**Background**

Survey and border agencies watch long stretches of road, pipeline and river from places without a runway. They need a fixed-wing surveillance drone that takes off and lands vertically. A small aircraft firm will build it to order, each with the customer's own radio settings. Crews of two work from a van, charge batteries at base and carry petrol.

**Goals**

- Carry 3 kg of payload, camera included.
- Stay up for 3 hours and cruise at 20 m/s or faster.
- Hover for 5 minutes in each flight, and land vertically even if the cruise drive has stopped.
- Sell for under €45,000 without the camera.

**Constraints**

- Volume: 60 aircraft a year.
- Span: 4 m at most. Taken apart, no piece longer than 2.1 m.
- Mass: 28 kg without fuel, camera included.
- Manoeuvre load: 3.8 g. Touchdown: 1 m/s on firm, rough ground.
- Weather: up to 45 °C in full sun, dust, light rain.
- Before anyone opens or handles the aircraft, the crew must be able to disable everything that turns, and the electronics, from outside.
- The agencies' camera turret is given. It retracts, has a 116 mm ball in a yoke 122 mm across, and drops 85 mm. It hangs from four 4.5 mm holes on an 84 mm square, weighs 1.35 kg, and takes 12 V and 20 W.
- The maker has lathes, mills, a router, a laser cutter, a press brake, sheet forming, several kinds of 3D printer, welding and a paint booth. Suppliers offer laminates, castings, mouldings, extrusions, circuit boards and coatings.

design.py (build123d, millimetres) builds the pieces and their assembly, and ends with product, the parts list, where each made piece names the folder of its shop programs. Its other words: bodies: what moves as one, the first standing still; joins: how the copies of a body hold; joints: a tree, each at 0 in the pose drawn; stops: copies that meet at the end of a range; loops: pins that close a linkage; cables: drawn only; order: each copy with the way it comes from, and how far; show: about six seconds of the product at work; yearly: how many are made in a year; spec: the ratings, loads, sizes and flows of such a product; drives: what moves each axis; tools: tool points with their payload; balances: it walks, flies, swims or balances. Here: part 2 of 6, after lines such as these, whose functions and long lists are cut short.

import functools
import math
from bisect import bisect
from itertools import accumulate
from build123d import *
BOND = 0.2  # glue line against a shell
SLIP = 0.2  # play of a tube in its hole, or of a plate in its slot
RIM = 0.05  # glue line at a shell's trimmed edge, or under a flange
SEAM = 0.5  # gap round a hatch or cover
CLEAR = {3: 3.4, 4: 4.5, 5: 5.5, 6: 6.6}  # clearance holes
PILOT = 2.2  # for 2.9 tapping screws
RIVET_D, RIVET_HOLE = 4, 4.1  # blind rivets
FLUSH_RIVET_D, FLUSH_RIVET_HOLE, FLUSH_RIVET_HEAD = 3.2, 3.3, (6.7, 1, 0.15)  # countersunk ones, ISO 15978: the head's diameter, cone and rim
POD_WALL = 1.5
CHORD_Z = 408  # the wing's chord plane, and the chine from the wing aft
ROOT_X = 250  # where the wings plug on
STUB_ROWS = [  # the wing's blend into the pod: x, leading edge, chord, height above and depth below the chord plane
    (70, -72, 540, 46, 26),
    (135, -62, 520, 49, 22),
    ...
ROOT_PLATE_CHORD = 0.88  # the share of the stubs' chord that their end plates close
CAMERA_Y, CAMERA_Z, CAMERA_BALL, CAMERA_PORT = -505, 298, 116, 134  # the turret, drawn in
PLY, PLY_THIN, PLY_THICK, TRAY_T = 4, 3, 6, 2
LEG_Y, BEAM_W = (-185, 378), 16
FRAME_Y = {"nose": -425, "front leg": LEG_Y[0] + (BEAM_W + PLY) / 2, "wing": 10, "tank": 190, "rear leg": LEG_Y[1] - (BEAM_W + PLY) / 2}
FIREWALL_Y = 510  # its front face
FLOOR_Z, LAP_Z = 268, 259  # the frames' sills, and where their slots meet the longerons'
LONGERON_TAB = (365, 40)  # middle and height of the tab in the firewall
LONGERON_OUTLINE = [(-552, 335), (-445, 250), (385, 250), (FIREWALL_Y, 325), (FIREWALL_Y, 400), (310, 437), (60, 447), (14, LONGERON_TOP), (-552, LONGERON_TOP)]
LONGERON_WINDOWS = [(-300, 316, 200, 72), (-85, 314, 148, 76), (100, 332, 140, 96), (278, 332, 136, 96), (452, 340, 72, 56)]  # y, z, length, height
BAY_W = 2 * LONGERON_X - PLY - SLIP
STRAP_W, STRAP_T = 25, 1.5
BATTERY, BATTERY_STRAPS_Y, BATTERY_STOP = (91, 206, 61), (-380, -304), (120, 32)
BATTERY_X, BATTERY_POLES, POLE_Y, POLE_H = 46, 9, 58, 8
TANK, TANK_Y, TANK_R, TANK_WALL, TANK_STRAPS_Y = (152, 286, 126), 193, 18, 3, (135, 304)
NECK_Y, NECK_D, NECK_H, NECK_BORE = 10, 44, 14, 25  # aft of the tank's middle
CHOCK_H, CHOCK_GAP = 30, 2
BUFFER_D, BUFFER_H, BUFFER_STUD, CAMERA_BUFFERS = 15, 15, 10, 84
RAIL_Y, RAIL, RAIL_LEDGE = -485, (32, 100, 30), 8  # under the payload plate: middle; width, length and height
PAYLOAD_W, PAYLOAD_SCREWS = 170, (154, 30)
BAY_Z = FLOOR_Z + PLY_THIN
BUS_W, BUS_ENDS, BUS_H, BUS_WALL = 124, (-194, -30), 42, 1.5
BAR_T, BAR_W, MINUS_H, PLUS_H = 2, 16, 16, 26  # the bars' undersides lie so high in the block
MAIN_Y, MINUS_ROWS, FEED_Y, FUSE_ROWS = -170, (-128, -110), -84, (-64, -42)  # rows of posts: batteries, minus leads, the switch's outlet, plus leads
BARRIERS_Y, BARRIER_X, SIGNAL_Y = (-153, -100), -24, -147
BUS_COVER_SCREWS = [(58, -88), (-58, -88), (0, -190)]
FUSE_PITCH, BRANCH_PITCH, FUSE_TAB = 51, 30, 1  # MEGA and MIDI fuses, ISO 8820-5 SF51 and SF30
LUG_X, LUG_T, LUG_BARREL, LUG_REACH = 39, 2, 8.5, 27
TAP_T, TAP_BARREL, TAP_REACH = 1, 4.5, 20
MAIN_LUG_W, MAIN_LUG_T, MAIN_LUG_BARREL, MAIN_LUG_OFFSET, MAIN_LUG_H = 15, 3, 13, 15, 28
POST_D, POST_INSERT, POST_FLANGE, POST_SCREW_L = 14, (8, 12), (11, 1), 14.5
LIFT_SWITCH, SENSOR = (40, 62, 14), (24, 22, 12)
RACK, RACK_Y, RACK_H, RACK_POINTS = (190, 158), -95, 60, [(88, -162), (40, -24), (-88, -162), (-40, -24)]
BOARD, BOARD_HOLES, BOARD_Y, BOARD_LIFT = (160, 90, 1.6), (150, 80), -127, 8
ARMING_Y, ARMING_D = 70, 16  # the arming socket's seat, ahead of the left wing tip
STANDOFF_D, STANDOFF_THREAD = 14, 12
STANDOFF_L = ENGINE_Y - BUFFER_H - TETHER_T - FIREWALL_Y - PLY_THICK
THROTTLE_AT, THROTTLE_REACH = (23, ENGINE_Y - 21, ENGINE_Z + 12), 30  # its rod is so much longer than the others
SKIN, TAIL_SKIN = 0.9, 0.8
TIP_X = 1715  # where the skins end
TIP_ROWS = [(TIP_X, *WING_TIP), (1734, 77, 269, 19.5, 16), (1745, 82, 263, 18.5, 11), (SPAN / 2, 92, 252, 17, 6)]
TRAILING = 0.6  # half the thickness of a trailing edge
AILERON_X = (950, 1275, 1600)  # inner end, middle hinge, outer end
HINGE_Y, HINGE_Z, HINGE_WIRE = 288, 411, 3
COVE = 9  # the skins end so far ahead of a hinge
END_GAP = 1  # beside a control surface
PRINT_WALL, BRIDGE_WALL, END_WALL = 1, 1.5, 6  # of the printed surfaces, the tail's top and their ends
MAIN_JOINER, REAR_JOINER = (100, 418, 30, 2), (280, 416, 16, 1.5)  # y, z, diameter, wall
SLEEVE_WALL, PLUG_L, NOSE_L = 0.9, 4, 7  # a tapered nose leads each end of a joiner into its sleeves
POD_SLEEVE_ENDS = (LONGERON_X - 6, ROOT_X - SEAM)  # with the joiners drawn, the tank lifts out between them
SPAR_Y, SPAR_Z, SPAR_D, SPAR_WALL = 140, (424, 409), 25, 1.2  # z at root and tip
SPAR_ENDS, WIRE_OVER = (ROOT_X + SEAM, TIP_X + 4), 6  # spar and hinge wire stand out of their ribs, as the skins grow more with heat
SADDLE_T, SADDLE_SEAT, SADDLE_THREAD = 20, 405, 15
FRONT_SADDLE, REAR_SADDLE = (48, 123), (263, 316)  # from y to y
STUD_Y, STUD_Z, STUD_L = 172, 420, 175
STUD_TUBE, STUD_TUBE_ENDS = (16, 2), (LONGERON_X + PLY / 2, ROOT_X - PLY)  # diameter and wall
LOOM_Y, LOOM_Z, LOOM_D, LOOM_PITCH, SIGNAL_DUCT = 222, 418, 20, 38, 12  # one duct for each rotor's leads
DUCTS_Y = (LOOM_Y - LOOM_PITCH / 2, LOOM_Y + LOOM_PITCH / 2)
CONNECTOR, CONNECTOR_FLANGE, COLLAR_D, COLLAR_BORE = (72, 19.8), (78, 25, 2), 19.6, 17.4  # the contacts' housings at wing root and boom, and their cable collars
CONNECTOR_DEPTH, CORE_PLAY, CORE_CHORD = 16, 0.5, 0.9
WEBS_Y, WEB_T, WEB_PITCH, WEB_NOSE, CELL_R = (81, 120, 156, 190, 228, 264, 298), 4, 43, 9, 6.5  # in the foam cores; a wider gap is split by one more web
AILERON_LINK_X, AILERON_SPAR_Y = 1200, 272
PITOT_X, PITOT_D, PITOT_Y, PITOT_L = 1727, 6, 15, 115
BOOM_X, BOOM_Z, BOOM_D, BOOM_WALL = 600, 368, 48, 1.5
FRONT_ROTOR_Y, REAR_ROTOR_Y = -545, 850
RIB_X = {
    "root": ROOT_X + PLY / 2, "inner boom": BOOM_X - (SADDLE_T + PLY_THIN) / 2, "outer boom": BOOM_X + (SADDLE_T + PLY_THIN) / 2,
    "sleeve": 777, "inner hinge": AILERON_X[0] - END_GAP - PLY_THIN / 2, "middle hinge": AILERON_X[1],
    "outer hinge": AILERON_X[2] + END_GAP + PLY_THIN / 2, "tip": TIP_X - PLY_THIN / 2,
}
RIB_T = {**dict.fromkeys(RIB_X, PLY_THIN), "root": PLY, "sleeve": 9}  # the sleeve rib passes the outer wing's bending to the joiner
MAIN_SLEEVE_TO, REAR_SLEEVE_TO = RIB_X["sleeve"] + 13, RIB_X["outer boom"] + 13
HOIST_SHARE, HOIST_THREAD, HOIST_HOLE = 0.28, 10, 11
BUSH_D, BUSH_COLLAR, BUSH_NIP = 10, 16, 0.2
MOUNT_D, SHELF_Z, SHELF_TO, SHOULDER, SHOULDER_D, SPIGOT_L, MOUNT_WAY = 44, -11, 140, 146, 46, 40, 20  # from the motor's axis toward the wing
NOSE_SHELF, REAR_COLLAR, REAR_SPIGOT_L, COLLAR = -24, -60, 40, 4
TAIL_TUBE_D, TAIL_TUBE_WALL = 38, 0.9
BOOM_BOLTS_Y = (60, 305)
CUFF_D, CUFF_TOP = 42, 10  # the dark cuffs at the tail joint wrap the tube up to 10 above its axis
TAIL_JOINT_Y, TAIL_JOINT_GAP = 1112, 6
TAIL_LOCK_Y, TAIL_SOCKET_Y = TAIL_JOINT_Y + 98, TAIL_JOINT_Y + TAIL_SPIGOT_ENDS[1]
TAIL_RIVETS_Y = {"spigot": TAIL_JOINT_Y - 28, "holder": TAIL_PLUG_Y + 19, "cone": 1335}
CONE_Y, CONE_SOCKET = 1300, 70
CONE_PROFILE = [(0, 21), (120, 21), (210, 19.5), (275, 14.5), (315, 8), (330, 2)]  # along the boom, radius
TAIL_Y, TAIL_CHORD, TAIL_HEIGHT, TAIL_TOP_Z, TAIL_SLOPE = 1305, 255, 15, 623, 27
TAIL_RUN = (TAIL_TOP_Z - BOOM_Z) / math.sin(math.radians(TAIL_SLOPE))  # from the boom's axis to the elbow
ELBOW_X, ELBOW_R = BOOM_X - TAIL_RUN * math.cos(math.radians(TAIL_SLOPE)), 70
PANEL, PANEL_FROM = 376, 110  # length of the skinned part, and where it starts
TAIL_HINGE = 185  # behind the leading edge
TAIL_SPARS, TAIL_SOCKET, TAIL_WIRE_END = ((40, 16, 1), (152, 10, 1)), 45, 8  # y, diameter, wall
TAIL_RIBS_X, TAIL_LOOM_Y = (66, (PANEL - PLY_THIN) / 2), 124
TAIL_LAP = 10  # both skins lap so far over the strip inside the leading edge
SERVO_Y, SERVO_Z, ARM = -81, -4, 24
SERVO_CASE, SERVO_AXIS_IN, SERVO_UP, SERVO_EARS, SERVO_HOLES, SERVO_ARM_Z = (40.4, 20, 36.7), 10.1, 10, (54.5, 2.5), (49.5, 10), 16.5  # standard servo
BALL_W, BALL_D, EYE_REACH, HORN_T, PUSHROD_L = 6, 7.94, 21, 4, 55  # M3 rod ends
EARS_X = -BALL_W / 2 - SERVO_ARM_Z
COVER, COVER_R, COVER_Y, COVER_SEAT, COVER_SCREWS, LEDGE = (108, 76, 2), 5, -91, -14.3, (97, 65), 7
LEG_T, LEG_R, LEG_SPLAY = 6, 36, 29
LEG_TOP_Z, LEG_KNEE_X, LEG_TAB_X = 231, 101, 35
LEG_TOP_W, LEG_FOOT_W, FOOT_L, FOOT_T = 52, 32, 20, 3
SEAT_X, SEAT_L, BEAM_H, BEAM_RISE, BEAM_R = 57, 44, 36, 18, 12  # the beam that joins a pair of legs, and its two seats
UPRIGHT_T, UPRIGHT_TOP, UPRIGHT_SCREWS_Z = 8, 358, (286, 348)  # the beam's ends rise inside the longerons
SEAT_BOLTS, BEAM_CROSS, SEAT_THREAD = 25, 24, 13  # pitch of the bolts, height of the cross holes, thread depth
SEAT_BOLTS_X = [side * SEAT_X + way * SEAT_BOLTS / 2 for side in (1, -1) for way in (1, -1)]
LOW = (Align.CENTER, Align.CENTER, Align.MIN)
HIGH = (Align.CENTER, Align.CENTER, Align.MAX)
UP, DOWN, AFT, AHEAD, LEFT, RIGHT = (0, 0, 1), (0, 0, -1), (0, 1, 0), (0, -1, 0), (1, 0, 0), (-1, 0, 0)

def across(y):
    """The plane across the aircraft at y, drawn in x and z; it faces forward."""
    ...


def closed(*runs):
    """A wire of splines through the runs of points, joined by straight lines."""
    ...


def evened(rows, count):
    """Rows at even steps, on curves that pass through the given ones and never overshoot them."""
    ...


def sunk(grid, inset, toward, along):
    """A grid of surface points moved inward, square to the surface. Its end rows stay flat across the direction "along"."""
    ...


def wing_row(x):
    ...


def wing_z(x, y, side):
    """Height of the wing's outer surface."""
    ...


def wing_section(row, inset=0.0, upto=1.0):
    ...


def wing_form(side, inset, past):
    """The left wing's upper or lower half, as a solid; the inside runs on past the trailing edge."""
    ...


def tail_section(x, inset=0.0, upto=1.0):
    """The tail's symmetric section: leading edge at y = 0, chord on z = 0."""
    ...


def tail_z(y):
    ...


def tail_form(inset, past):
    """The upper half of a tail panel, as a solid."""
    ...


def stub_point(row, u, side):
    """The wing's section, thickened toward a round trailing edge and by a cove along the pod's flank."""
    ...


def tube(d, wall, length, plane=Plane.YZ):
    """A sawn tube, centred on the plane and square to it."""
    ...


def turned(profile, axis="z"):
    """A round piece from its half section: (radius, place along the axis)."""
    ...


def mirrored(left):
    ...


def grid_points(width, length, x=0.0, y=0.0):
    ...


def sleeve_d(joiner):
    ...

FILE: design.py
def make_longeron():
    with BuildPart() as plate:
        with BuildSketch(Plane.YZ):
            Polygon(*LONGERON_OUTLINE, align=None)
            with Locations((FIREWALL_Y, LONGERON_TAB[0])):
                Rectangle(2 * PLY_THICK, LONGERON_TAB[1])
            with Locations(*[(y, LAP_Z) for y in FRAME_Y.values()]):
                Rectangle(PLY + SLIP, 20, align=(Align.CENTER, Align.MAX), mode=Mode.SUBTRACT)
            for y, z, length, height in LONGERON_WINDOWS:
                with Locations((y, z)):
                    RectangleRounded(length, height, 14, mode=Mode.SUBTRACT)
            for joiner in (MAIN_JOINER, REAR_JOINER):
                with Locations(joiner[:2]):
                    Circle((sleeve_d(joiner) + SLIP) / 2, mode=Mode.SUBTRACT)
            with Locations((STUD_Y, STUD_Z), *[(y, z) for y in LEG_Y for z in UPRIGHT_SCREWS_Z]):
                Circle(CLEAR[5] / 2, mode=Mode.SUBTRACT)
        extrude(amount=PLY / 2, both=True)
    return plate.part


def make_root_plate():
    """Closes the pod's wing stub; the wing's root rib is drawn against it."""
    def edge(side, gap):
        shares = [ROOT_PLATE_CHORD * (1 - math.cos(math.pi / 2 * k / 24)) for k in range(25)]
        grid = [[stub_point((x, *STUB_ROWS[-2][1:]), u, side) for u in shares] for x in (ROOT_X, ROOT_X + PLY)]
        return [Vector(p.Y, p.Z) for p in sunk(grid, POD_WALL + gap, Vector(0, 0, -side), Vector(1, 0, 0))[0][2:]]

    with BuildPart() as plate:
        with BuildSketch(Plane.YZ):
            add(Face(closed(edge(1, BOND / 2), edge(-1, 1.5 * BOND)[::-1])))
            for joiner in (MAIN_JOINER, REAR_JOINER):
                with Locations(joiner[:2]):
                    Circle((sleeve_d(joiner) + SLIP) / 2, mode=Mode.SUBTRACT)
            with Locations((STUD_Y, STUD_Z)):
                Circle(6, mode=Mode.SUBTRACT)  # room for the stud's nut
            with Locations((LOOM_Y, LOOM_Z)):
                RectangleRounded(CONNECTOR[0] + SLIP, CONNECTOR[1] + SLIP, 3, mode=Mode.SUBTRACT)
        extrude(amount=PLY / 2, both=True)
    return plate.part


def make_main_pod_sleeve():
    return tube(sleeve_d(MAIN_JOINER), SLEEVE_WALL, POD_SLEEVE_ENDS[1] - POD_SLEEVE_ENDS[0])


def make_rear_pod_sleeve():
    return tube(sleeve_d(REAR_JOINER), SLEEVE_WALL, POD_SLEEVE_ENDS[1] - POD_SLEEVE_ENDS[0])


def make_stud_tube():
    """Stands round the wing's stud between longeron and root plate, and bears the lock nut's squeeze."""
    return tube(*STUD_TUBE, STUD_TUBE_ENDS[1] - STUD_TUBE_ENDS[0])


def make_battery_tray():
    front, back = FRAME_Y["nose"] - 10, FRAME_Y["front leg"]
    with BuildPart() as tray:
        with BuildSketch():
            with Locations((0, (front + back) / 2)):
                RectangleRounded(BAY_W, back - front, 3)
            with Locations((0, FRAME_Y["nose"])):
                Rectangle(BATTERY_STOP[0] + 1, PLY + SLIP, mode=Mode.SUBTRACT)
            with Locations(*[(way * BAY_W / 2, y) for way in (1, -1) for y in BATTERY_STRAPS_Y]):
                RectangleRounded(14, STRAP_W + 2, 2, mode=Mode.SUBTRACT)
            with Locations(*[(way * BAY_W / 2, back) for way in (1, -1)]):
                RectangleRounded(2 * (UPRIGHT_T + BEAM_R), 2 * (BEAM_W + PLY), 2, mode=Mode.SUBTRACT)  # for the leg beam
            with Locations(*grid_points(2 * BATTERY_X, 96, 0, FRAME_Y["nose"] + (PLY + BATTERY[1]) / 2)):
                RectangleRounded(50, 70, 14, mode=Mode.SUBTRACT)  # air for the packs
        extrude(amount=TRAY_T)
    return tray.part


def make_bay_floor():
    front, back = FRAME_Y["front leg"] + SLIP, FRAME_Y["rear leg"] + PLY / 2
    with BuildPart() as floor:
        with BuildSketch():
            with Locations((0, (front + back) / 2)):
                RectangleRounded(BAY_W, back - front, 3)
            with Locations(*[(way * BAY_W / 2, y) for way in (1, -1) for y in TANK_STRAPS_Y]):
                RectangleRounded(BAY_W - TANK[0], STRAP_W + 2, 2, mode=Mode.SUBTRACT)
            with Locations(*RACK_POINTS):
                Circle(CLEAR[3] / 2, mode=Mode.SUBTRACT)
            with Locations(*[(0, y - 55) for y in TANK_STRAPS_Y]):
                RectangleRounded(100, 64, 20, mode=Mode.SUBTRACT)
        extrude(amount=PLY_THIN)
    return floor.part


def make_tank_chock():
    with BuildPart() as chock:
        with BuildSketch(Plane.XZ):
            Rectangle(BAY_W, CHOCK_H, align=(Align.CENTER, Align.MIN))
        extrude(amount=PLY_THICK / 2, both=True)
    return chock.part


def make_payload_rail():
    """An angle that is bonded inside a longeron; drawn on the left, with its top at z = 0."""
    width, length, height = RAIL
    back = BAY_W / 2
    with BuildPart() as rail:
        with BuildSketch(Plane.XZ) as section:
            Polygon((back, 0), (back - width, 0), (back - width, -RAIL_LEDGE), (back - 4, -RAIL_LEDGE), (back - 4, -height), (back, -height), align=None)
            fillet(section.vertices().sort_by_distance((back - 4, -RAIL_LEDGE))[0], 6)
        extrude(amount=length / 2, both=True)
        with Locations(*grid_points(*PAYLOAD_SCREWS)[:2]):
            Hole(2.5)  # M4 heat-set insert
    return rail.part


def make_payload_plate():
    """Lifts out through the nose hatch with the gimbal, whose neck slides into its slot."""
    with BuildPart() as plate:
        with BuildSketch():
            RectangleRounded(PAYLOAD_W, CAMERA_BUFFERS + 22, 16)
            with Locations((0, 40)):
                SlotCenterToCenter(80, 64, rotation=90, mode=Mode.SUBTRACT)
            with Locations(*grid_points(CAMERA_BUFFERS, CAMERA_BUFFERS), *grid_points(*PAYLOAD_SCREWS, 0, RAIL_Y - CAMERA_Y)):
                Circle(CLEAR[4] / 2, mode=Mode.SUBTRACT)
        extrude(amount=PLY)
    return plate.part


def make_throttle_shelf():
    """Carries the throttle servo and the ignition under the rear hatch, clear of the floor; drawn like a servo unit."""
    front, back = COVER_Y - COVER[1] / 2 - 10, FIREWALL_Y - THROTTLE_AT[1] + THROTTLE_REACH
    with BuildPart() as shelf:
        with BuildSketch(Plane.XY.offset(COVER_SEAT - COVER[2])):
            with Locations((-THROTTLE_AT[0], (front + back) / 2)):
                Rectangle(BAY_W, back - front)
            with Locations((0, back)):
                RectangleRounded(24, 2 * (back - SERVO_Y + ARM), 6, mode=Mode.SUBTRACT)  # for the arm and the pushrod
            with Locations(*grid_points(*COVER_SCREWS, 0, COVER_Y)):
                Circle(PILOT / 2, mode=Mode.SUBTRACT)
        extrude(amount=-PLY_THICK)
    return shelf.part


def make_avionics_deck():
    with BuildPart() as deck:
        with BuildSketch():
            with Locations((0, RACK_Y)):
                RectangleRounded(*RACK, 6)
            with Locations(*RACK_POINTS, *grid_points(*BOARD_HOLES, 0, BOARD_Y)):
                Circle(CLEAR[3] / 2, mode=Mode.SUBTRACT)
            with Locations((0, BOARD_Y)):
                RectangleRounded(124, 58, 12, mode=Mode.SUBTRACT)  # air for the power board
        extrude(amount=PLY_THIN)
    return deck.part


def make_power_board():
    with BuildPart() as board:
        with BuildSketch():
            RectangleRounded(*BOARD[:2], 3)
            with Locations(*grid_points(*BOARD_HOLES)):
                Circle(1.6, mode=Mode.SUBTRACT)
        extrude(amount=BOARD[2])
    return board.part


BRANCH_X = LUG_X - BRANCH_PITCH
MINUS_POINTS, FUSE_POINTS = ([(way * x, y) for y in rows for way in (1, -1)] for x, rows in ((LUG_X, MINUS_ROWS), (BRANCH_X, FUSE_ROWS)))
POSTS = [  # x, y, height of the seat, and thickness of what its screw clamps
    (FUSE_PITCH, MAIN_Y, PLUS_H, FUSE_TAB + MAIN_LUG_T + TAP_T),  # the packs' plus, the avionics' tap, the main fuse
    (0, MAIN_Y, PLUS_H - BAR_T, BAR_T + FUSE_TAB),  # main fuse to switch
    (0, FEED_Y, PLUS_H - BAR_T, 2 * BAR_T),  # switch to plus bar
    *((x, y, PLUS_H, BAR_T + FUSE_TAB) for x, y in FUSE_POINTS),
    *((math.copysign(LUG_X, x), y, PLUS_H + BAR_T, FUSE_TAB + LUG_T) for x, y in FUSE_POINTS),
    (-LUG_X, MAIN_Y, MINUS_H - BAR_T, BAR_T + MAIN_LUG_T),  # the packs' minus, the current sensor
    (*MINUS_POINTS[0], MINUS_H, BAR_T + LUG_T + TAP_T),
    (*MINUS_POINTS[1], MINUS_H - BAR_T, 2 * BAR_T + LUG_T),  # sensor to minus bar
    (*MINUS_POINTS[2], MINUS_H, BAR_T + LUG_T + TAP_T),  # the switch's own minus
    (*MINUS_POINTS[3], MINUS_H, BAR_T + LUG_T),
]
MINUS_LUG_H, PLUS_LUG_H = MINUS_H + BAR_T, PLUS_H + BAR_T + FUSE_TAB
MAIN_LUG_SEATS = [(FUSE_PITCH, PLUS_H + FUSE_TAB), (-LUG_X, MINUS_H)]  # x and height: plus, minus
TAP_H, SWITCH_H = PLUS_H + FUSE_TAB + MAIN_LUG_T, MINUS_H + 2 * BAR_T
MINUS_Z, PLUS_Z = (BAY_Z + height + LUG_BARREL / 2 + 0.1 for height in (MINUS_LUG_H, PLUS_LUG_H))
SEAL_Z = (MINUS_Z + PLUS_Z) / 2


def bus_outline(inset=0.0):
    with BuildSketch() as outline:
        with Locations((0, sum(BUS_ENDS) / 2)):
            RectangleRounded(BUS_W - 2 * inset, BUS_ENDS[1] - BUS_ENDS[0] - 2 * inset, 3 - inset)
    return outline.sketch


def make_bus_block():
    """A box with barriers between plus and minus. Each lug lies in a notch or between cheeks, so that it can't turn."""
    front, notches = BUS_ENDS[0], [(MINUS_ROWS, MINUS_LUG_H), (FUSE_ROWS, PLUS_LUG_H), ([SIGNAL_Y], MINUS_H - BAR_T)]
    with BuildPart() as block:
        extrude(bus_outline(), amount=BUS_H)
        extrude(Plane.XY.offset(BUS_WALL) * bus_outline(BUS_WALL), amount=BUS_H, mode=Mode.SUBTRACT)
        with BuildSketch():
            for y, start in zip(BARRIERS_Y, (BARRIER_X - BUS_WALL / 2, -BUS_W / 2)):
                with Locations((start, y)):
                    Rectangle(BUS_W / 2 - start, BUS_WALL, align=(Align.MIN, Align.CENTER))
            with Locations((BARRIER_X, front)):
                Rectangle(BUS_WALL, BARRIERS_Y[0] - front, align=(Align.CENTER, Align.MIN))
            with Locations(*[(x + way * (MAIN_LUG_W / 2 + 1.3), front + 1) for x, _ in MAIN_LUG_SEATS for way in (1, -1)]):
                Rectangle(2, 12, align=(Align.CENTER, Align.MIN))
            with Locations(*BUS_COVER_SCREWS):
                Circle(3.5)
        extrude(amount=BUS_H)
        with Locations(*[(x, y, BUS_H) for x, y in BUS_COVER_SCREWS]):
            Hole(PILOT / 2, 10)
        with Locations((0, (MAIN_Y + FEED_Y) / 2, SWITCH_H - SLIP)):
            Box(LIFT_SWITCH[0] + 1, LIFT_SWITCH[1], BUS_H, align=LOW, mode=Mode.SUBTRACT)
        with Locations(*[(way * BUS_W / 2, y, height - SLIP) for rows, height in notches for y in rows for way in (1, -1)]):
            Box(4 * BUS_WALL, LUG_BARREL + 0.6, BUS_H, align=LOW, mode=Mode.SUBTRACT)
        with Locations((BUS_W / 2, MAIN_Y, TAP_H - SLIP)):
            Box(4 * BUS_WALL, TAP_BARREL + 0.6, BUS_H, align=LOW, mode=Mode.SUBTRACT)
        for x, y, seat, _ in POSTS:
            with Locations((x, y, seat - POST_FLANGE[1])):
                Cylinder(POST_D / 2, seat - POST_FLANGE[1], align=HIGH)
                Cylinder(POST_INSERT[0] / 2, seat - POST_FLANGE[1] - BUS_WALL, align=HIGH, mode=Mode.SUBTRACT)  # flanged M6 heat-set insert
    return block.part


def make_bus_cover():
    with BuildPart() as cover:
        with BuildSketch():
            add(bus_outline())
            with Locations(*[(x, MAIN_Y - MAIN_LUG_OFFSET - 10) for x, _ in MAIN_LUG_SEATS]):
                SlotCenterToCenter(20, MAIN_LUG_BARREL + 1, rotation=90, mode=Mode.SUBTRACT)
            with Locations(*BUS_COVER_SCREWS):
                Circle(CLEAR[3] / 2, mode=Mode.SUBTRACT)
        extrude(amount=TRAY_T)
    return cover.part


def make_bus_bar():
    """The minus bar."""
    with BuildPart() as bar:
        with BuildSketch():
            with Locations((0, sum(MINUS_ROWS) / 2)):
                RectangleRounded(2 * LUG_X + BAR_W, MINUS_ROWS[1] - MINUS_ROWS[0] + BAR_W, 6)
            with Locations(*MINUS_POINTS):
                Circle(CLEAR[6] / 2, mode=Mode.SUBTRACT)
        extrude(amount=BAR_T)
    return bar.part


def make_fuse_bar():
    """The plus bar, which feeds the four branch fuses."""
    with BuildPart() as bar:
        with BuildSketch():
            with Locations((0, (FEED_Y + FUSE_ROWS[1]) / 2)):
                RectangleRounded(2 * BRANCH_X + POST_D, FUSE_ROWS[1] - FEED_Y + BAR_W, 6)
            with Locations((0, FEED_Y), *FUSE_POINTS):
                Circle(CLEAR[6] / 2, mode=Mode.SUBTRACT)
        extrude(amount=BAR_T)
    return bar.part


def tank_form(inset=0.0):
    """Stands on z = 0."""
    with BuildPart() as form:
        with Locations((0, 0, TANK[2] / 2)):
            Box(*(size - 2 * inset for size in TANK))
        fillet(form.edges(), TANK_R - inset)
        with Locations((0, NECK_Y, TANK[2] - 10)):
            Cylinder(NECK_D / 2 - inset, 10 + NECK_H - inset, align=LOW)
        rims = form.edges().filter_by(GeomType.CIRCLE).filter_by(lambda edge: abs(edge.radius - NECK_D / 2 + inset) < 0.01).sort_by(Axis.Z)
        fillet(rims[0], 4 + inset)
        fillet(form.edges().sort_by(Axis.Z)[-1], 6 - inset)
    return form.part


def make_fuel_tank():
    with BuildPart() as tank:
        add(tank_form())
        add(tank_form(TANK_WALL), mode=Mode.SUBTRACT)
        with Locations((0, NECK_Y, TANK[2] + NECK_H)):
            Hole(NECK_BORE / 2, 2 * TANK_WALL)
    return tank.part


def make_engine_standoff():
    r, lead = STANDOFF_D / 2, 0.5
    with BuildPart() as post:
        add(turned([(0, 0), (r - lead, 0), (r, lead), (r, STANDOFF_L - lead), (r - lead, STANDOFF_L), (0, STANDOFF_L)]))
        with Locations(Plane.XY.offset(STANDOFF_L), Plane.YX):
            add(tapped_hole(5, STANDOFF_THREAD), mode=Mode.SUBTRACT)
    return post.part


PITCH = {3: 0.5, 4: 0.7, 5: 0.8, 6: 1}


def tapped_hole(d, depth):
    """A blind thread below z = 0, with its tap drill four pitches deeper."""
    core, floor = (d - PITCH[d]) / 2, -depth - 4 * PITCH[d]
    return turned([(0, 0), (d / 2, 0), (d / 2, -depth), (core, -depth), (core, floor), (0, floor - 0.6 * core)])


# ---------------------------------------------------------------- legs

LEG_BEND = 90 - LEG_SPLAY
LEG_SETBACK = (LEG_R + LEG_T / 2) * math.tan(math.radians(LEG_BEND / 2))
KNEE = Vector(LEG_KNEE_X, LEG_TOP_Z - LEG_T / 2)
ANKLE = Vector(LEG_KNEE_X + (LEG_TOP_Z - LEG_T - FOOT_T) * math.tan(math.radians(LEG_SPLAY)), FOOT_T + LEG_T / 2)
SHANK = (ANKLE - KNEE).length - 2 * LEG_SETBACK
FOOT_X, TAB_L, TAB_R, TOE_R = ANKLE.X + LEG_SETBACK, LEG_KNEE_X - LEG_SETBACK - LEG_TAB_X, 6, 10


def tongue(length, width, corner):
    """Square at x = 0, with round corners at x = length."""
    with BuildSketch() as flat:
        Rectangle(abs(length), width, align=(Align.MIN if length > 0 else Align.MAX, Align.CENTER))
        fillet(flat.vertices().filter_by(lambda v: abs(v.X) > 1), corner)
    return flat.sketch


def make_leg():
    down = (ANKLE - KNEE).normalized()
    top, way = KNEE + down * LEG_SETBACK, Vector(down.X, 0, down.Y)
    with BuildPart() as leg:
        with BuildSketch(Plane.XY.offset(LEG_TOP_Z - LEG_T)):
            with Locations((LEG_KNEE_X - LEG_SETBACK, 0)):
                add(tongue(-TAB_L, LEG_TOP_W, TAB_R))
            with Locations((SEAT_X - SEAT_BOLTS / 2, 0), (SEAT_X + SEAT_BOLTS / 2, 0)):
                Circle(CLEAR[5] / 2, mode=Mode.SUBTRACT)
        extrude(amount=LEG_T)
        with BuildSketch(Plane.YZ.offset(LEG_KNEE_X - LEG_SETBACK)):
            with Locations((0, KNEE.Y)):
                Rectangle(LEG_TOP_W, LEG_T)
        revolve(axis=Axis((LEG_KNEE_X - LEG_SETBACK, 0, KNEE.Y - LEG_R - LEG_T / 2), (0, 1, 0)), revolution_arc=LEG_BEND)
        with BuildSketch(Plane((top.X, 0, top.Y), x_dir=way, z_dir=way.cross(Vector(0, 1, 0)))):
            Polygon((0, -LEG_TOP_W / 2), (SHANK, -LEG_FOOT_W / 2), (SHANK, LEG_FOOT_W / 2), (0, LEG_TOP_W / 2), align=None)
        extrude(amount=LEG_T / 2, both=True)
        with BuildSketch(Plane.YZ.offset(FOOT_X)):
            with Locations((0, ANKLE.Y)):
                Rectangle(LEG_FOOT_W, LEG_T)
        revolve(axis=Axis((FOOT_X, 0, ANKLE.Y + LEG_R + LEG_T / 2), (0, 1, 0)), revolution_arc=LEG_BEND)
        extrude(Pos(FOOT_X, 0, FOOT_T) * tongue(FOOT_L, LEG_FOOT_W, TOE_R), amount=LEG_T)
    return leg.part


def make_foot():
    with BuildPart() as foot:
        extrude(tongue(FOOT_L, LEG_FOOT_W, TOE_R), amount=FOOT_T)
    return foot.part


def beam_blank(stock=0.0):
    """Its seats stand out through the belly, at z = 0; they are cut with stock for milling."""
    with BuildPart() as beam:
        with BuildSketch(Plane.XZ) as outline:
            with Locations((0, BEAM_RISE)):
                Rectangle(BAY_W, UPRIGHT_TOP - LEG_TOP_Z - BEAM_RISE, align=(Align.CENTER, Align.MIN))
            with Locations((0, BEAM_H)):
                RectangleRounded(BAY_W - 2 * UPRIGHT_T, UPRIGHT_TOP, BEAM_R, align=(Align.CENTER, Align.MIN), mode=Mode.SUBTRACT)
            with Locations((SEAT_X, -stock), (-SEAT_X, -stock)):
                Rectangle(SEAT_L, BEAM_RISE + stock, align=(Align.CENTER, Align.MIN))
            fillet(outline.vertices().group_by(Axis.Y)[1].filter_by(lambda v: abs(v.X) < SEAT_X + SEAT_L / 2 + 1), BEAM_R)
        extrude(amount=BEAM_W / 2, both=True)
    return beam.part


def make_leg_beam():
    """Carries the bending from one leg to the other; its uprights pass a push fore or aft at the feet into the longerons."""
    with BuildPart() as beam:
        add(beam_blank())
        for x in SEAT_BOLTS_X:
            with Locations(Plane((x, 0, 0), z_dir=(0, 0, -1))):
                add(tapped_hole(5, SEAT_THREAD), mode=Mode.SUBTRACT)
            with Locations((x, 0, BEAM_CROSS)):
                Cylinder(2, BEAM_W, rotation=(90, 0, 0), mode=Mode.SUBTRACT)  # M4
        with Locations(*[(0, 0, z - LEG_TOP_Z) for z in UPRIGHT_SCREWS_Z]):
            Cylinder(2.5, BAY_W, rotation=(0, 90, 0), mode=Mode.SUBTRACT)  # M5
    return beam.part


# ---------------------------------------------------------------- wing

def flat_section(row, inset, upto):
    """A wing section as a face, drawn in y and z."""
    return Face(Plane.YZ.to_local_coords(wing_section((0, *row[1:]), inset, upto)))


def wing_middle(x, y):
    """Height and half thickness of the wing's mean line."""
    top, bottom = wing_z(x, y, 1), wing_z(x, y, -1)
    return (top + bottom) / 2, (top - bottom) / 2


def spar_z(x):
    return SPAR_Z[0] + (SPAR_Z[1] - SPAR_Z[0]) * (x - ROOT_X) / (TIP_X - ROOT_X)


def duct_z(x):
    """The duct for the leads to the aileron and to the tip's arming socket or pitot probe, outboard of the boom."""
    return spar_z(x) + 1


def skin_openings(side):
    """What the router cuts from the left wing's upper (1) or lower (-1) skin."""
    with BuildSketch() as openings:
        with Locations((AILERON_X[1], HINGE_Y - COVE)):
            RectangleRounded(AILERON_X[2] - AILERON_X[0] + 2 * END_GAP, 120, 3.5, align=(Align.CENTER, Align.MIN))
        if side < 0:
            with Locations((AILERON_LINK_X, HINGE_Y)):
                add(cover_outline(SEAM))
            with Locations((BOOM_X, LOOM_Y)):
                RectangleRounded(CONNECTOR[1] + 2 * SEAM, CONNECTOR[0] + 2 * SEAM, 3.5)
            with Locations(*[(BOOM_X, y) for y in BOOM_BOLTS_Y]):
                Circle(BUSH_COLLAR / 2 + SEAM)
        else:
            with Locations((BOOM_X, hoist_seat().offset(SKIN).origin.Y)):
                Circle(HOIST_HOLE / 2)
    return openings.sketch


@functools.cache
def wing_skin(side):
    with BuildPart() as skin:
        add(wing_form(side, 0, -BOND))
        split(bisect_by=Plane.XY.offset(CHORD_Z + side * RIM), keep=Keep.TOP if side > 0 else Keep.BOTTOM)
        add(wing_form(side, SKIN, 5), mode=Mode.SUBTRACT)
        extrude(Plane.XY.offset(CHORD_Z) * skin_openings(side), amount=60, both=True, mode=Mode.SUBTRACT)
    return skin.part


def make_left_upper_skin():
    return wing_skin(1)


def make_left_lower_skin():
    return wing_skin(-1)


def make_right_upper_skin():
    return mirrored(wing_skin(1))


def make_right_lower_skin():
    return mirrored(wing_skin(-1))


def rib(name):
    x, thickness = RIB_X[name], RIB_T[name]
    row = wing_row(x + thickness / 2)
    nose_y = row[1] + 36
    with BuildPart() as plate:
        with BuildSketch(Plane.YZ):
            add(flat_section(row, SKIN + BOND, 0.92))
            if AILERON_X[0] < x < AILERON_X[2]:
                with Locations((AILERON_SPAR_Y + (PLY_THIN if "hinge" in name else -PLY_THIN) / 2, CHORD_Z)):
                    Rectangle(200, 100, align=(Align.MIN, Align.CENTER), mode=Mode.SUBTRACT)
            if name == "middle hinge":
                with Locations((HINGE_Y - 10, HINGE_Z)):
                    SlotCenterToCenter(20, 12)  # the tongue that carries the aileron's middle
            with Locations((SPAR_Y, spar_z(x))):
                Circle((SPAR_D + SLIP) / 2, mode=Mode.SUBTRACT)
            for joiner, reach in ((MAIN_JOINER, MAIN_SLEEVE_TO), (REAR_JOINER, REAR_SLEEVE_TO)):
                if x < reach:
                    with Locations(joiner[:2]):
                        Circle((sleeve_d(joiner) + SLIP) / 2, mode=Mode.SUBTRACT)
            if name == "root":
                with Locations((STUD_Y, STUD_Z)):
                    Circle(CLEAR[5] / 2, mode=Mode.SUBTRACT)
                with Locations((LOOM_Y, LOOM_Z)):
                    RectangleRounded(CONNECTOR[0] + SLIP, CONNECTOR[1] + SLIP, 3, mode=Mode.SUBTRACT)
            elif "boom" in name:
                with Locations(*[(y, LOOM_Z) for y in DUCTS_Y]):
                    Circle(LOOM_D / 2, mode=Mode.SUBTRACT)  # they locate the boom's socket
            else:
                z, half = wing_middle(x, LOOM_Y + 10)
                with Locations((LOOM_Y, z)):
                    RectangleRounded(52, 2 * half - 14, 5, mode=Mode.SUBTRACT)  # cable window
            if x > MAIN_SLEEVE_TO:
                z, half = wing_middle(x, nose_y)
                with Locations((nose_y, z)):
                    Circle(half - 8, mode=Mode.SUBTRACT)
            if "hinge" in name or name == "tip":
                with Locations((HINGE_Y, HINGE_Z)):
                    Circle((HINGE_WIRE + SLIP) / 2, mode=Mode.SUBTRACT)
        extrude(amount=thickness / 2, both=True)
    return plate.part


def make_root_rib():
    return rib("root")


def make_inner_boom_rib():
    return rib("inner boom")


def make_outer_boom_rib():
    return rib("outer boom")


def make_sleeve_rib():
    return rib("sleeve")


def make_inner_hinge_rib():
    return rib("inner hinge")


def make_middle_hinge_rib():
    return rib("middle hinge")


def make_outer_hinge_rib():
    return rib("outer hinge")


def make_tip_rib():
    return rib("tip")


CORES = {"root": ("root", "inner boom"), "boom": ("outer boom", "sleeve"), "sleeve": ("sleeve", "inner hinge"),  # the ribs that each core lies between
         "servo": ("inner hinge", "middle hinge"), "aileron": ("middle hinge", "outer hinge"), "tip": ("outer hinge", "tip")}
SERVO_POCKET, SERVO_POCKET_Z = 8, HINGE_Z + SERVO_Z + SERVO_CASE[1] / 2 + 1  # how far it reaches past the servo's cover, and its roof


def core_limits(name):
    """Its inner and outer end, clear of the root's plug and the sleeve's, and its back."""
    inner, outer = (RIB_X[rib_name] + way * (RIB_T[rib_name] / 2 + RIM) for rib_name, way in zip(CORES[name], (1, -1)))
    _, lead, chord, *_ = wing_row(outer)
    back = AILERON_SPAR_Y - PLY_THIN / 2 - BOND if AILERON_X[0] < (inner + outer) / 2 < AILERON_X[2] else round(lead + CORE_CHORD * chord)
    return {"root": ROOT_X + CONNECTOR_DEPTH + 1, "sleeve": MAIN_SLEEVE_TO + 3}.get(name, inner), outer, back


def core_bores(name):
    """For the spar, the sleeves, the leads and the hinge wire: from, to and diameter."""
    inner, outer, _ = core_limits(name)
    bores = [((inner, SPAR_Y, spar_z(inner)), (outer, SPAR_Y, spar_z(outer)), SPAR_D + CORE_PLAY)]
    for joiner, reach in ((MAIN_JOINER, MAIN_SLEEVE_TO), (REAR_JOINER, REAR_SLEEVE_TO)):
        if inner < reach:
            bores.append(((inner, *joiner[:2]), (min(outer, reach + 3), *joiner[:2]), sleeve_d(joiner) + CORE_PLAY))
    if name == "root":
        bores += [((inner, y, LOOM_Z), (outer, y, LOOM_Z), LOOM_D) for y in DUCTS_Y]
    else:
        bores.append(((inner, DUCTS_Y[1], duct_z(inner)), (outer, DUCTS_Y[1], duct_z(outer)), SIGNAL_DUCT))
    if name in ("sleeve", "tip"):
        bores.append(((inner, HINGE_Y, HINGE_Z), (outer, HINGE_Y, HINGE_Z), HINGE_WIRE + 1))
    return [(Vector(start), Vector(end), d) for start, end, d in bores]


def core_cells(name):
    """The slots between its webs, seen from above; the tubes and the leads lie in them."""
    inner, outer, back = core_limits(name)
    ends, least = (inner + WEB_T, outer - WEB_T), 2 * CELL_R + WEB_T + 1
    nose = [wing_row(x)[1] + WEB_NOSE for x in ends]
    webs = [nose]
    for y in [*(y for y in WEBS_Y if nose[1] + least < y < back - least), back - WEB_T / 2]:
        if y - webs[-1][0] > WEB_PITCH:
            webs.append([(ahead + y) / 2 for ahead in webs[-1]])
        webs.append([y, y])
    with BuildSketch() as cells:
        for front, rear in zip(webs, webs[1:]):
            Polygon(*[(x, y + WEB_T / 2) for x, y in zip(ends, front)], *[(x, y - WEB_T / 2) for x, y in zip(ends, rear)][::-1], align=None)
        fillet(cells.vertices(), CELL_R)
    return cells.sketch


def core_form(name):
    return Solid.make_loft([wing_section(wing_row(x), SKIN + BOND, CORE_CHORD + 0.03) for x in core_limits(name)[:2]], ruled=True)

@functools.cache
def core(name):
    """Rigid polyurethane foam, 150 kg/m3, slotted to a row of shear webs. Bonded to them, a skin stays smooth to a strain of 0.35%, which is over 5 g;
    the core's nose backs the skins' seam at the leading edge"""
    with BuildPart() as foam:
        add(core_form(name))
        split(bisect_by=across(core_limits(name)[2]))
        extrude(Plane.XY.offset(CHORD_Z) * core_cells(name), amount=60, both=True, mode=Mode.SUBTRACT)
        for start, end, d in core_bores(name):
            with Locations(Plane((start + end) / 2, z_dir=end - start)):
                Cylinder(d / 2, (end - start).length + 1, mode=Mode.SUBTRACT)
        if name == "servo":
            extrude(Pos(AILERON_LINK_X, HINGE_Y, SERVO_POCKET_Z) * cover_outline(SERVO_POCKET), amount=-40, mode=Mode.SUBTRACT)
    return foam.part


def make_left_root_core():
    return core("root")


def make_right_root_core():
    return mirrored(core("root"))


def make_left_boom_core():
    return core("boom")


def make_right_boom_core():
    return mirrored(core("boom"))


def make_left_sleeve_core():
    return core("sleeve")


def make_right_sleeve_core():
    return mirrored(core("sleeve"))


def make_left_servo_core():
    return core("servo")


def make_right_servo_core():
    return mirrored(core("servo"))


def make_left_aileron_core():
    return core("aileron")


def make_right_aileron_core():
    return mirrored(core("aileron"))


def make_left_tip_core():
    return core("tip")


def make_right_tip_core():
    return mirrored(core("tip"))


def aileron_spar(inner, outer):
    """The strip that closes the wing ahead of the aileron, between two hinge ribs."""
    ends, y = (RIB_X[inner] + PLY_THIN / 2, RIB_X[outer] - PLY_THIN / 2), AILERON_SPAR_Y + PLY_THIN / 2
    with BuildPart() as strip:
        with BuildSketch(Plane.XZ):
            Polygon(*[(x, wing_z(x, y, side) - side * (SKIN + BOND)) for side in (-1, 1) for x in ends[::-side]], align=None)
        extrude(amount=PLY_THIN / 2, both=True)
    return strip.part


def make_inner_aileron_spar():
    return aileron_spar("inner hinge", "middle hinge")


def make_outer_aileron_spar():
    return aileron_spar("middle hinge", "outer hinge")


def make_wing_spar():
    return tube(SPAR_D, SPAR_WALL, SPAR_ENDS[1] - SPAR_ENDS[0])


def make_main_wing_sleeve():
    return tube(sleeve_d(MAIN_JOINER), SLEEVE_WALL, MAIN_SLEEVE_TO - ROOT_X - SEAM)


def make_rear_wing_sleeve():
    return tube(sleeve_d(REAR_JOINER), SLEEVE_WALL, REAR_SLEEVE_TO - ROOT_X - SEAM)


JOINER_SHORT = PLUG_L + SLIP + NOSE_L


def make_main_joiner():
    return tube(*MAIN_JOINER[2:], 2 * (MAIN_SLEEVE_TO - JOINER_SHORT))


def make_rear_joiner():
    return tube(*REAR_JOINER[2:], 2 * (REAR_SLEEVE_TO - JOINER_SHORT))


def joiner_nose(joiner):
    """Bonded into a joiner's end; its taper finds the sleeve, and keeps the sawn edge from shaving it."""
    r, seat = joiner[2] / 2, joiner[2] / 2 - joiner[3] - SLIP / 2
    return turned([(r - 4, NOSE_L), (r - 2.5, NOSE_L), (r, 1), (r, 0), (seat, 0), (seat, 0.5 - NOSE_L), (seat - 0.5, -NOSE_L), (r - 4, -NOSE_L)])


def make_main_joiner_nose():
    return joiner_nose(MAIN_JOINER)


def make_rear_joiner_nose():
    return joiner_nose(REAR_JOINER)


def sleeve_plug(joiner):
    """Shuts a sleeve's outer end, so that the joiner stays centred."""
    r, flange = joiner[2] / 2, sleeve_d(joiner) / 2
    return turned([(0, 2), (flange, 2), (flange, 0), (r, 0), (r, 0.5 - PLUG_L), (r - 0.5, -PLUG_L), (r - 2.5, -PLUG_L), (r - 2.5, 0), (0, 0)])


def make_main_sleeve_plug():
    return sleeve_plug(MAIN_JOINER)


def make_rear_sleeve_plug():
    return sleeve_plug(REAR_JOINER)


SADDLE_CLEAR = SKIN + 0.6


def saddle_top(span):
    """Three points of the arc under the upper skin, from back to front."""
    return [(y, wing_z(BOOM_X + SADDLE_T / 2, y, 1) - SADDLE_CLEAR - sag) for y, sag in ((span[1], 0), (sum(span) / 2, 0.5), (span[0], 0))]


def hoist_seat():
    """On top of the front saddle."""
    arc = Edge.make_three_point_arc(*[(0, y, z) for y, z in saddle_top(FRONT_SADDLE)[::-1]])
    return Plane(arc @ HOIST_SHARE, x_dir=(1, 0, 0), z_dir=Vector(1, 0, 0).cross(arc % HOIST_SHARE))


def saddle(span, joiner, bolt_y):
    """Sits on a sleeve between the boom ribs; the boom's bush seats under it."""
    seat = (span[0], bolt_y + 12) if bolt_y < joiner[0] else (bolt_y - 12, span[1])
    floor = max(wing_z(BOOM_X + SADDLE_T / 2, y, -1) for y in span) + SADDLE_CLEAR
    back, crown, front = saddle_top(span)
    if bolt_y < joiner[0]:
        underside = [(span[0], SADDLE_SEAT), (seat[1], SADDLE_SEAT), (seat[1] + 14, floor), (span[1], floor)]
    else:
        underside = [(span[0], SADDLE_SEAT - 1.5), (seat[0] - 8, SADDLE_SEAT - 1.5), (seat[0], SADDLE_SEAT), (span[1], SADDLE_SEAT)]
    with BuildPart() as block:
        with BuildSketch(Plane.YZ) as outline:
            with BuildLine():
                Polyline(front, *underside, back)
                ThreePointArc(back, crown, front)
            make_face()
            fillet(outline.vertices().filter_by_position(Axis.X, span[0] + 1, span[1] - 1), 8)
            with Locations(joiner[:2]):
                Circle((sleeve_d(joiner) + SLIP) / 2, mode=Mode.SUBTRACT)
        extrude(amount=SADDLE_T / 2, both=True)
        with Locations(Plane((0, bolt_y, SADDLE_SEAT), z_dir=(0, 0, -1))):
            add(tapped_hole(5, SADDLE_THREAD), mode=Mode.SUBTRACT)
    return block.part


def make_front_saddle():
    with BuildPart() as block:
        add(saddle(FRONT_SADDLE, MAIN_JOINER, BOOM_BOLTS_Y[0]))
        with Locations(hoist_seat()):
            add(tapped_hole(5, HOIST_THREAD), mode=Mode.SUBTRACT)
    return block.part


def make_rear_saddle():
    return saddle(REAR_SADDLE, REAR_JOINER, BOOM_BOLTS_Y[1])


@functools.cache
def wing_tip():
    """A hollow cap, located by the end of the spar."""
    room = [(TIP_X + 2, *TIP_ROWS[0][1:]), TIP_ROWS[1], (TIP_ROWS[2][0] - 2, *TIP_ROWS[2][1:])]
    with BuildPart() as tip:
        add(Solid.make_loft([wing_section(row) for row in TIP_ROWS], ruled=True))
        add(Solid.make_loft([wing_section(row, 1.5, 0.9) for row in room], ruled=True), mode=Mode.SUBTRACT)
        with Locations(Plane((TIP_X, SPAR_Y, SPAR_Z[1]), z_dir=(-1, 0, 0))):
            Cylinder(SPAR_D / 2 + 0.3, 8, mode=Mode.SUBTRACT)
        with Locations(Plane((TIP_X, DUCTS_Y[1], wing_middle(TIP_X, LOOM_Y)[0]), z_dir=(1, 0, 0))):
            Cylinder(8, 8, mode=Mode.SUBTRACT)  # cable way
    return tip.part


def make_left_wing_tip():
    """The arming socket sits in its nose, out of the rotors' reach."""
    with BuildPart() as tip:
        add(wing_tip())
        with Locations(Plane((PITOT_X, ARMING_Y, CHORD_Z), z_dir=(0, 1, 0))):
            Cylinder(ARMING_D / 2 + 3, 24, align=LOW)
            Cylinder((ARMING_D + SLIP) / 2, 60, mode=Mode.SUBTRACT)
    return tip.part


def make_right_wing_tip():
    with BuildPart() as tip:
        add(wing_tip().mirror(Plane.YZ))
        with Locations(Plane((-PITOT_X, TIP_ROWS[1][1] + 1, CHORD_Z), z_dir=(0, 1, 0))):
            Cylinder(PITOT_D / 2 + 2, 22, align=LOW)
            Cylinder((PITOT_D + SLIP) / 2, 50, mode=Mode.SUBTRACT)
    return tip.part


# ---------------------------------------------------------------- control surfaces and servo units

def flap_section(x, centre_z, r, chord, trailing_z, inset=0.0):
    """A round nose on the hinge line and flat sides to the trailing edge; with an inset, the room inside."""
    lean = [math.asin(r / chord) + side * math.atan((centre_z - trailing_z) / chord) for side in (1, -1)]
    starts = [Vector(x, (r - inset) * math.sin(a), centre_z + side * (r - inset) * math.cos(a)) for side, a in zip((1, -1), lean)]
    edges = [Vector(x, chord, trailing_z + side * (TRAILING - inset)) for side in (1, -1)]
    ends = [a + (b - a) * (0.78 if inset else 1) for a, b in zip(starts, edges)]
    corners = [starts[1], ends[1], ends[0], starts[0]]
    return Wire([Edge.make_three_point_arc(starts[0], (x, inset - r, centre_z), starts[1]), *(Edge.make_line(a, b) for a, b in zip(corners, corners[1:]))])


def aileron_section(x, inset=0.0):
    """About the hinge line."""
    z, half = wing_middle(x, HINGE_Y)
    return flap_section(x, z - HINGE_Z, half - 0.3, sum(wing_row(x)[1:3]) - HINGE_Y, CHORD_Z - HINGE_Z, inset)


def flap(section, start, end, webs=()):
    """A hollow surface with end walls, solid at each web, bored for the hinge wire and to let the powder out."""
    stations = [start + END_WALL, *(x + way * 8 for x in webs for way in (-1, 1)), end - END_WALL]
    with BuildPart() as surface:
        add(Solid.make_loft([section(start), section(end)], ruled=True))
        for a, b in zip(stations[::2], stations[1::2]):
            add(Solid.make_loft([section(a, PRINT_WALL), section(b, PRINT_WALL)], ruled=True), mode=Mode.SUBTRACT)
        with BuildSketch(Plane.YZ.offset(start)):
            Circle(HINGE_WIRE / 2 + 0.15)
            with Locations((16, -0.5)):
                Circle(3)
        extrude(amount=end - start, mode=Mode.SUBTRACT)
    return surface.part


def horn(x):
    """The lug that the pushrod's ball is bolted to, beside the pushrod at x."""
    with BuildPart() as lug:
        with BuildSketch(Plane.YZ.offset(x - BALL_W / 2)):
            Polygon((-4.8, -ARM + 1.4), (3.4, -ARM - 3.6), (24, -5), (0, -5), align=None)
            with Locations((0, -ARM)):
                Circle(5.2)
                Circle(1.6, mode=Mode.SUBTRACT)
        extrude(amount=-HORN_T)
    return lug.part


PEG_Y, PEG_D = 30, 5


@functools.cache
def aileron_half(outer):
    """Two prints meet at the middle hinge, located by a peg"""
    middle = AILERON_X[1]
    with BuildPart() as half:
        add(flap(aileron_section, *AILERON_X[1:]) if outer else flap(aileron_section, *AILERON_X[:2], [AILERON_LINK_X]))
        with Locations((middle, 9, 0)):
            Box(PLY_THIN + 2 * SEAM, 30, 40, align=(Align.CENTER, Align.MAX, Align.CENTER), mode=Mode.SUBTRACT)
        with Locations(Plane((middle, PEG_Y, -1), z_dir=(-1, 0, 0))):
            if outer:
                Cylinder(PEG_D / 2, END_WALL - 1, align=LOW)
            else:
                Cylinder((PEG_D + SLIP) / 2, END_WALL + 1, align=LOW, mode=Mode.SUBTRACT)
    return half.part


def make_left_inner_aileron():
    with BuildPart() as aileron:
        add(aileron_half(False))
        add(horn(AILERON_LINK_X))
    return aileron.part


def make_right_inner_aileron():
    with BuildPart() as aileron:
        add(aileron_half(False).mirror(Plane.YZ))
        add(horn(-AILERON_LINK_X))
    return aileron.part


def make_left_outer_aileron():
    return aileron_half(True)


def make_right_outer_aileron():
    return mirrored(aileron_half(True))


def make_aileron_wire():
    return tube(HINGE_WIRE, 0, RIB_X["outer hinge"] - RIB_X["inner hinge"] + PLY_THIN + 2 * WIRE_OVER)


def cover_outline(grow=0.0):
    with BuildSketch() as outline:
        with Locations((0, COVER_Y)):
            RectangleRounded(COVER[0] + 2 * grow, COVER[1] + 2 * grow, COVER_R + grow)
    return outline.sketch


def servo_window():
    with BuildSketch() as window:
        with Locations((0, COVER_Y)):
            Rectangle(COVER[0] - 2 * LEDGE, COVER[1] - 2 * LEDGE)
        chamfer(window.vertices(), 7)
    return window.sketch


SERVO_MIDDLE = SERVO_AXIS_IN - SERVO_CASE[0] / 2
SERVO_SCREW_POINTS = grid_points(*SERVO_HOLES, SERVO_Y + SERVO_MIDDLE, SERVO_Z)  # y, z


def make_servo_cover():
    """The servo is screwed to two posts on the cover's back; its arm hangs through the slot."""
    with BuildPart() as cover:
        with BuildSketch(Plane.XY.offset(COVER_SEAT)):
            add(cover_outline())
            with Locations(*grid_points(*COVER_SCREWS, 0, COVER_Y)):
                Circle(CLEAR[3] / 2, mode=Mode.SUBTRACT)
            with Locations((-BALL_W / 2 - 1.5, SERVO_Y)):
                RectangleRounded(6, 32, 2, mode=Mode.SUBTRACT)
        extrude(amount=-COVER[2])
        with Locations(*[(EARS_X, SERVO_Y + SERVO_MIDDLE + way * (SERVO_CASE[0] / 2 + 4.3), COVER_SEAT) for way in (1, -1)]):
            Box(9, 8, SERVO_CASE[1], align=(Align.MAX, Align.CENTER, Align.MIN))
        with BuildSketch(Plane.YZ.offset(EARS_X)):
            with Locations(*SERVO_SCREW_POINTS):
                Circle(PILOT / 2)
        extrude(amount=-9, mode=Mode.SUBTRACT)
    return cover.part


def servo_frame(room):
    """Bonded inside a skin round the cover's opening; room is the inside of that skin."""
    with BuildPart() as ring:
        extrude(Plane.XY.offset(COVER_SEAT + 7) * cover_outline(6), amount=-14)
        add(room, mode=Mode.INTERSECT)
        extrude(Plane.XY.offset(COVER_SEAT) * cover_outline(0.1), amount=6)
        extrude(Plane.XY.offset(COVER_SEAT) * cover_outline(SEAM), amount=-10, mode=Mode.SUBTRACT)
        with BuildSketch():
            add(servo_window())
            with Locations(*grid_points(*COVER_SCREWS, 0, COVER_Y)):
                Circle(PILOT / 2)
        extrude(amount=-25, mode=Mode.SUBTRACT)
    return ring.part


@functools.cache
def make_left_servo_frame():
    return servo_frame(Pos(-AILERON_LINK_X, -HINGE_Y, -HINGE_Z) * wing_form(-1, SKIN + BOND, 0))


def make_right_servo_frame():
    return mirrored(make_left_servo_frame())


# ---------------------------------------------------------------- tail

def tail_skin(hatch):
    """Drawn as an upper skin; turned over, it is the lower one."""
    with BuildPart() as skin:
        add(tail_form(0, -BOND))
        with Locations((0, TAIL_HINGE - COVE, RIM)):
            Box(2 * PANEL, TAIL_CHORD, 40, align=(Align.CENTER, Align.MAX, Align.MIN), mode=Mode.INTERSECT)
        add(tail_form(TAIL_SKIN, 5), mode=Mode.SUBTRACT)
        if hatch:
            extrude(Pos(0, TAIL_HINGE) * cover_outline(SEAM), amount=30, mode=Mode.SUBTRACT)
    return skin.part


def make_tail_upper_skin():
    return tail_skin(False)


def make_tail_lower_skin():
    return tail_skin(True)


def make_tail_rib():
    with BuildPart() as plate:
        with BuildSketch(Plane.YZ):
            add(Face(Plane.YZ.to_local_coords(tail_section(0, TAIL_SKIN + BOND, (TAIL_HINGE - COVE - 6) / TAIL_CHORD))))
            Rectangle(2 * (TAIL_LAP + SEAM), 2 * TAIL_HEIGHT, mode=Mode.SUBTRACT)
            for y, d, _ in TAIL_SPARS:
                with Locations((y, 0)):
                    Circle((d + SLIP) / 2, mode=Mode.SUBTRACT)
            with Locations((TAIL_LOOM_Y - 24, 0)):
                SlotOverall(72, 14, mode=Mode.SUBTRACT)
        extrude(amount=PLY_THIN / 2, both=True)
    return plate.part


def make_tail_nose_strip():
    """Backs the skins' seam along the leading edge."""
    with BuildPart() as strip:
        with BuildSketch(Plane.YZ):
            for inset, mode in ((0, Mode.ADD), (PRINT_WALL, Mode.SUBTRACT)):
                add(Face(Plane.YZ.to_local_coords(tail_section(0, TAIL_SKIN + BOND + inset, 2 * TAIL_LAP / TAIL_CHORD))), mode=mode)
            Rectangle(2 * TAIL_LAP, 2 * TAIL_HEIGHT, mode=Mode.INTERSECT)
        extrude(amount=PANEL / 2 - SEAM, both=True)
    return strip.part


def make_tail_main_spar():
    return tube(*TAIL_SPARS[0][1:], PANEL + 2 * TAIL_SOCKET - 1)


def make_tail_rear_spar():
    return tube(*TAIL_SPARS[1][1:], PANEL + 2 * TAIL_SOCKET - 1)


def make_tail_wire():
    return tube(HINGE_WIRE, 0, PANEL + 2 * TAIL_WIRE_END - 1)


def make_ruddervator():
    section = lambda x, inset=0.0: flap_section(x, 0, tail_z(TAIL_HINGE) - 0.3, TAIL_CHORD - TAIL_HINGE, 0, inset)
    with BuildPart() as surface:
        add(flap(section, END_GAP - PANEL / 2, PANEL / 2 - END_GAP, [0]))
        add(horn(0))
    return surface.part


def make_tail_servo_frame():
    return servo_frame(Pos(0, -TAIL_HINGE) * Rot(0, 180, 0) * tail_form(TAIL_SKIN + BOND, 0))


def panel_sockets():
    """For the end of a tail panel that lies at x < 0: the sockets' stock with its webs, and their bores with the wire's seat and the cable way."""
    with BuildPart() as stock:
        with BuildSketch(Plane.YZ.offset(1)):
            for y, d, _ in TAIL_SPARS:
                with Locations((y, 0)):
                    Circle(d / 2 + 1.6)
                    Rectangle(2, 2 * tail_z(y) - PRINT_WALL)
        extrude(amount=TAIL_SOCKET + 1)
        with Locations(Plane((1, TAIL_HINGE, 0), z_dir=(1, 0, 0))):
            Cylinder(4, TAIL_WIRE_END + 1, align=LOW)
    with BuildPart() as bores:
        for y, d, depth in [*((y, d, TAIL_SOCKET) for y, d, _ in TAIL_SPARS), (TAIL_HINGE, HINGE_WIRE, TAIL_WIRE_END), (TAIL_LOOM_Y, 14, 5), (75, 14, 5)]:
            with Locations(Plane((0, y, 0), z_dir=(1, 0, 0))):
                add(turned([(0, 0), ((d + SLIP) / 2 + 0.5, 0), ((d + SLIP) / 2, 0.5), ((d + SLIP) / 2, depth), (0, depth)]))
    return stock.part, bores.part


def tail_bridge(inset):
    """The flat top and both elbows as one sweep; with an inset, the room inside."""
    reach = TAIL_RUN - PANEL_FROM - PANEL - (3 if inset else 0)
    slope = math.radians(TAIL_SLOPE)
    end = (ELBOW_X + reach * math.cos(slope), 0, -reach * math.sin(slope))
    with BuildLine() as path:
        FilletPolyline(end, (ELBOW_X, 0, 0), (-ELBOW_X, 0, 0), (-end[0], 0, end[2]), radius=ELBOW_R)
    section = Pos(end) * Rot(0, TAIL_SLOPE, 0) * Face(tail_section(0, inset, 0.93 if inset else 1))
    return Solid.sweep(section, path.wire())


def make_tail_top():
    stock, bores = panel_sockets()
    ends = [Pos(way * ELBOW_X, 0, 0) * Rot(0, 90 + way * (TAIL_SLOPE + 90), 0) * Pos(PANEL_FROM + PANEL - TAIL_RUN, 0, 0) for way in (1, -1)]
    with BuildPart() as top:
        add(tail_bridge(0))
        add(tail_bridge(BRIDGE_WALL), mode=Mode.SUBTRACT)
        add([end * stock for end in ends])
        add([end * bores for end in ends], mode=Mode.SUBTRACT)
    return top.part


def cone_form(inset):
    profile = [(r - inset, y - 3 * inset * (y == CONE_PROFILE[-1][0])) for y, r, *_ in evened(CONE_PROFILE, 14)]
    start = CONE_SOCKET + 2 if inset else 0
    profile = [(profile[0][0], start), *(p for p in profile if p[1] > start + 10)]
    return Solid.revolve(Face(closed(profile, [(0, profile[-1][1])], [(0, start)])), 360, Axis.Y)


@functools.cache
def make_left_tail_cone():
    """The boom's end, with the root of the tail panel rising inboard from it; drawn from its front face."""
    stock, bores = panel_sockets()
    root = Pos(0, TAIL_Y - CONE_Y, 0) * Rot(0, TAIL_SLOPE, 0) * Pos(-PANEL_FROM, 0, 0)
    with BuildPart() as room:
        extrude(root * Face(tail_section(3, PRINT_WALL, 0.93)), amount=PANEL_FROM - 3, dir=root.x_axis.direction)
        with Locations(Plane.ZX):
            Cylinder(CUFF_D / 2 - 0.4, CONE_SOCKET + 4, align=LOW, mode=Mode.SUBTRACT)
        add(cone_form(1.2))
    with BuildPart() as cone:
        add(cone_form(0))
        extrude(root * Face(tail_section(0)), amount=PANEL_FROM, dir=root.x_axis.direction)
        add(room.part, mode=Mode.SUBTRACT)
        add(root * stock)
        add(root * bores, mode=Mode.SUBTRACT)
        with Locations((0, TAIL_RIVETS_Y["cone"] - CONE_Y, -CONE_PAD)):
            Cylinder(5, 2, align=LOW)
            Cylinder(RIVET_HOLE / 2, 6, align=LOW, mode=Mode.SUBTRACT)
        r = (TAIL_TUBE_D + SLIP) / 2
        add(turned([(0, 0), (r + 0.5, 0), (r, 0.5), (r, CONE_SOCKET), (r - 3, CONE_SOCKET), (r - 3, CONE_SOCKET + 5), (0, CONE_SOCKET + 5)], "y"), mode=Mode.SUBTRACT)
    return cone.part


def make_right_tail_cone():
    return mirrored(make_left_tail_cone())


# ---------------------------------------------------------------- booms; drawn about the boom's axis

BOOM_ENDS = (FRONT_ROTOR_Y + SHOULDER, REAR_ROTOR_Y - SHOULDER)
BOOM_MIDDLE = sum(BOOM_ENDS) / 2
BOOM_RIVET_Y, STUB_RIVET_Y = SHOULDER + SPIGOT_L / 2, REAR_COLLAR - COLLAR - REAR_SPIGOT_L / 2  # from the motor's axis; the rivets clock and lock the bonded spigots
BOOM_RIVET_HOLES = [(y - BOOM_MIDDLE, way, FLUSH_RIVET_HOLE) for y in (FRONT_ROTOR_Y + BOOM_RIVET_Y, REAR_ROTOR_Y - BOOM_RIVET_Y) for way in (UP, DOWN)]
BOOM_HOLES = [  # y, the side that it is drilled from, diameter
    *((y - BOOM_MIDDLE, way, BUSH_D + 0.1) for y in BOOM_BOLTS_Y for way in (UP, DOWN)), *((y - BOOM_MIDDLE, UP, LOOM_D) for y in DUCTS_Y), *BOOM_RIVET_HOLES,
]
STUB_ENDS = (REAR_ROTOR_Y - REAR_COLLAR + COLLAR, TAIL_JOINT_Y - TAIL_JOINT_GAP / 2)
TAIL_TUBE_ENDS = (TAIL_JOINT_Y + TAIL_JOINT_GAP / 2, CONE_Y + CONE_SOCKET)
STUB_MIDDLE, TAIL_TUBE_MIDDLE = sum(STUB_ENDS) / 2, sum(TAIL_TUBE_ENDS) / 2
STUB_HOLES = [*((REAR_ROTOR_Y - STUB_RIVET_Y - STUB_MIDDLE, way, RIVET_HOLE) for way in (LEFT, RIGHT)), (TAIL_RIVETS_Y["spigot"] - STUB_MIDDLE, UP, RIVET_HOLE)]
TAIL_TUBE_HOLES = [(y - TAIL_TUBE_MIDDLE, way, d) for y, way, d in (
    (TAIL_LOCK_Y, DOWN, CLEAR[4]), (TAIL_RIVETS_Y["holder"], UP, RIVET_HOLE), (TAIL_RIVETS_Y["cone"], DOWN, RIVET_HOLE))]
LOCK_SEAT = -CUFF_D / 2 - 0.5
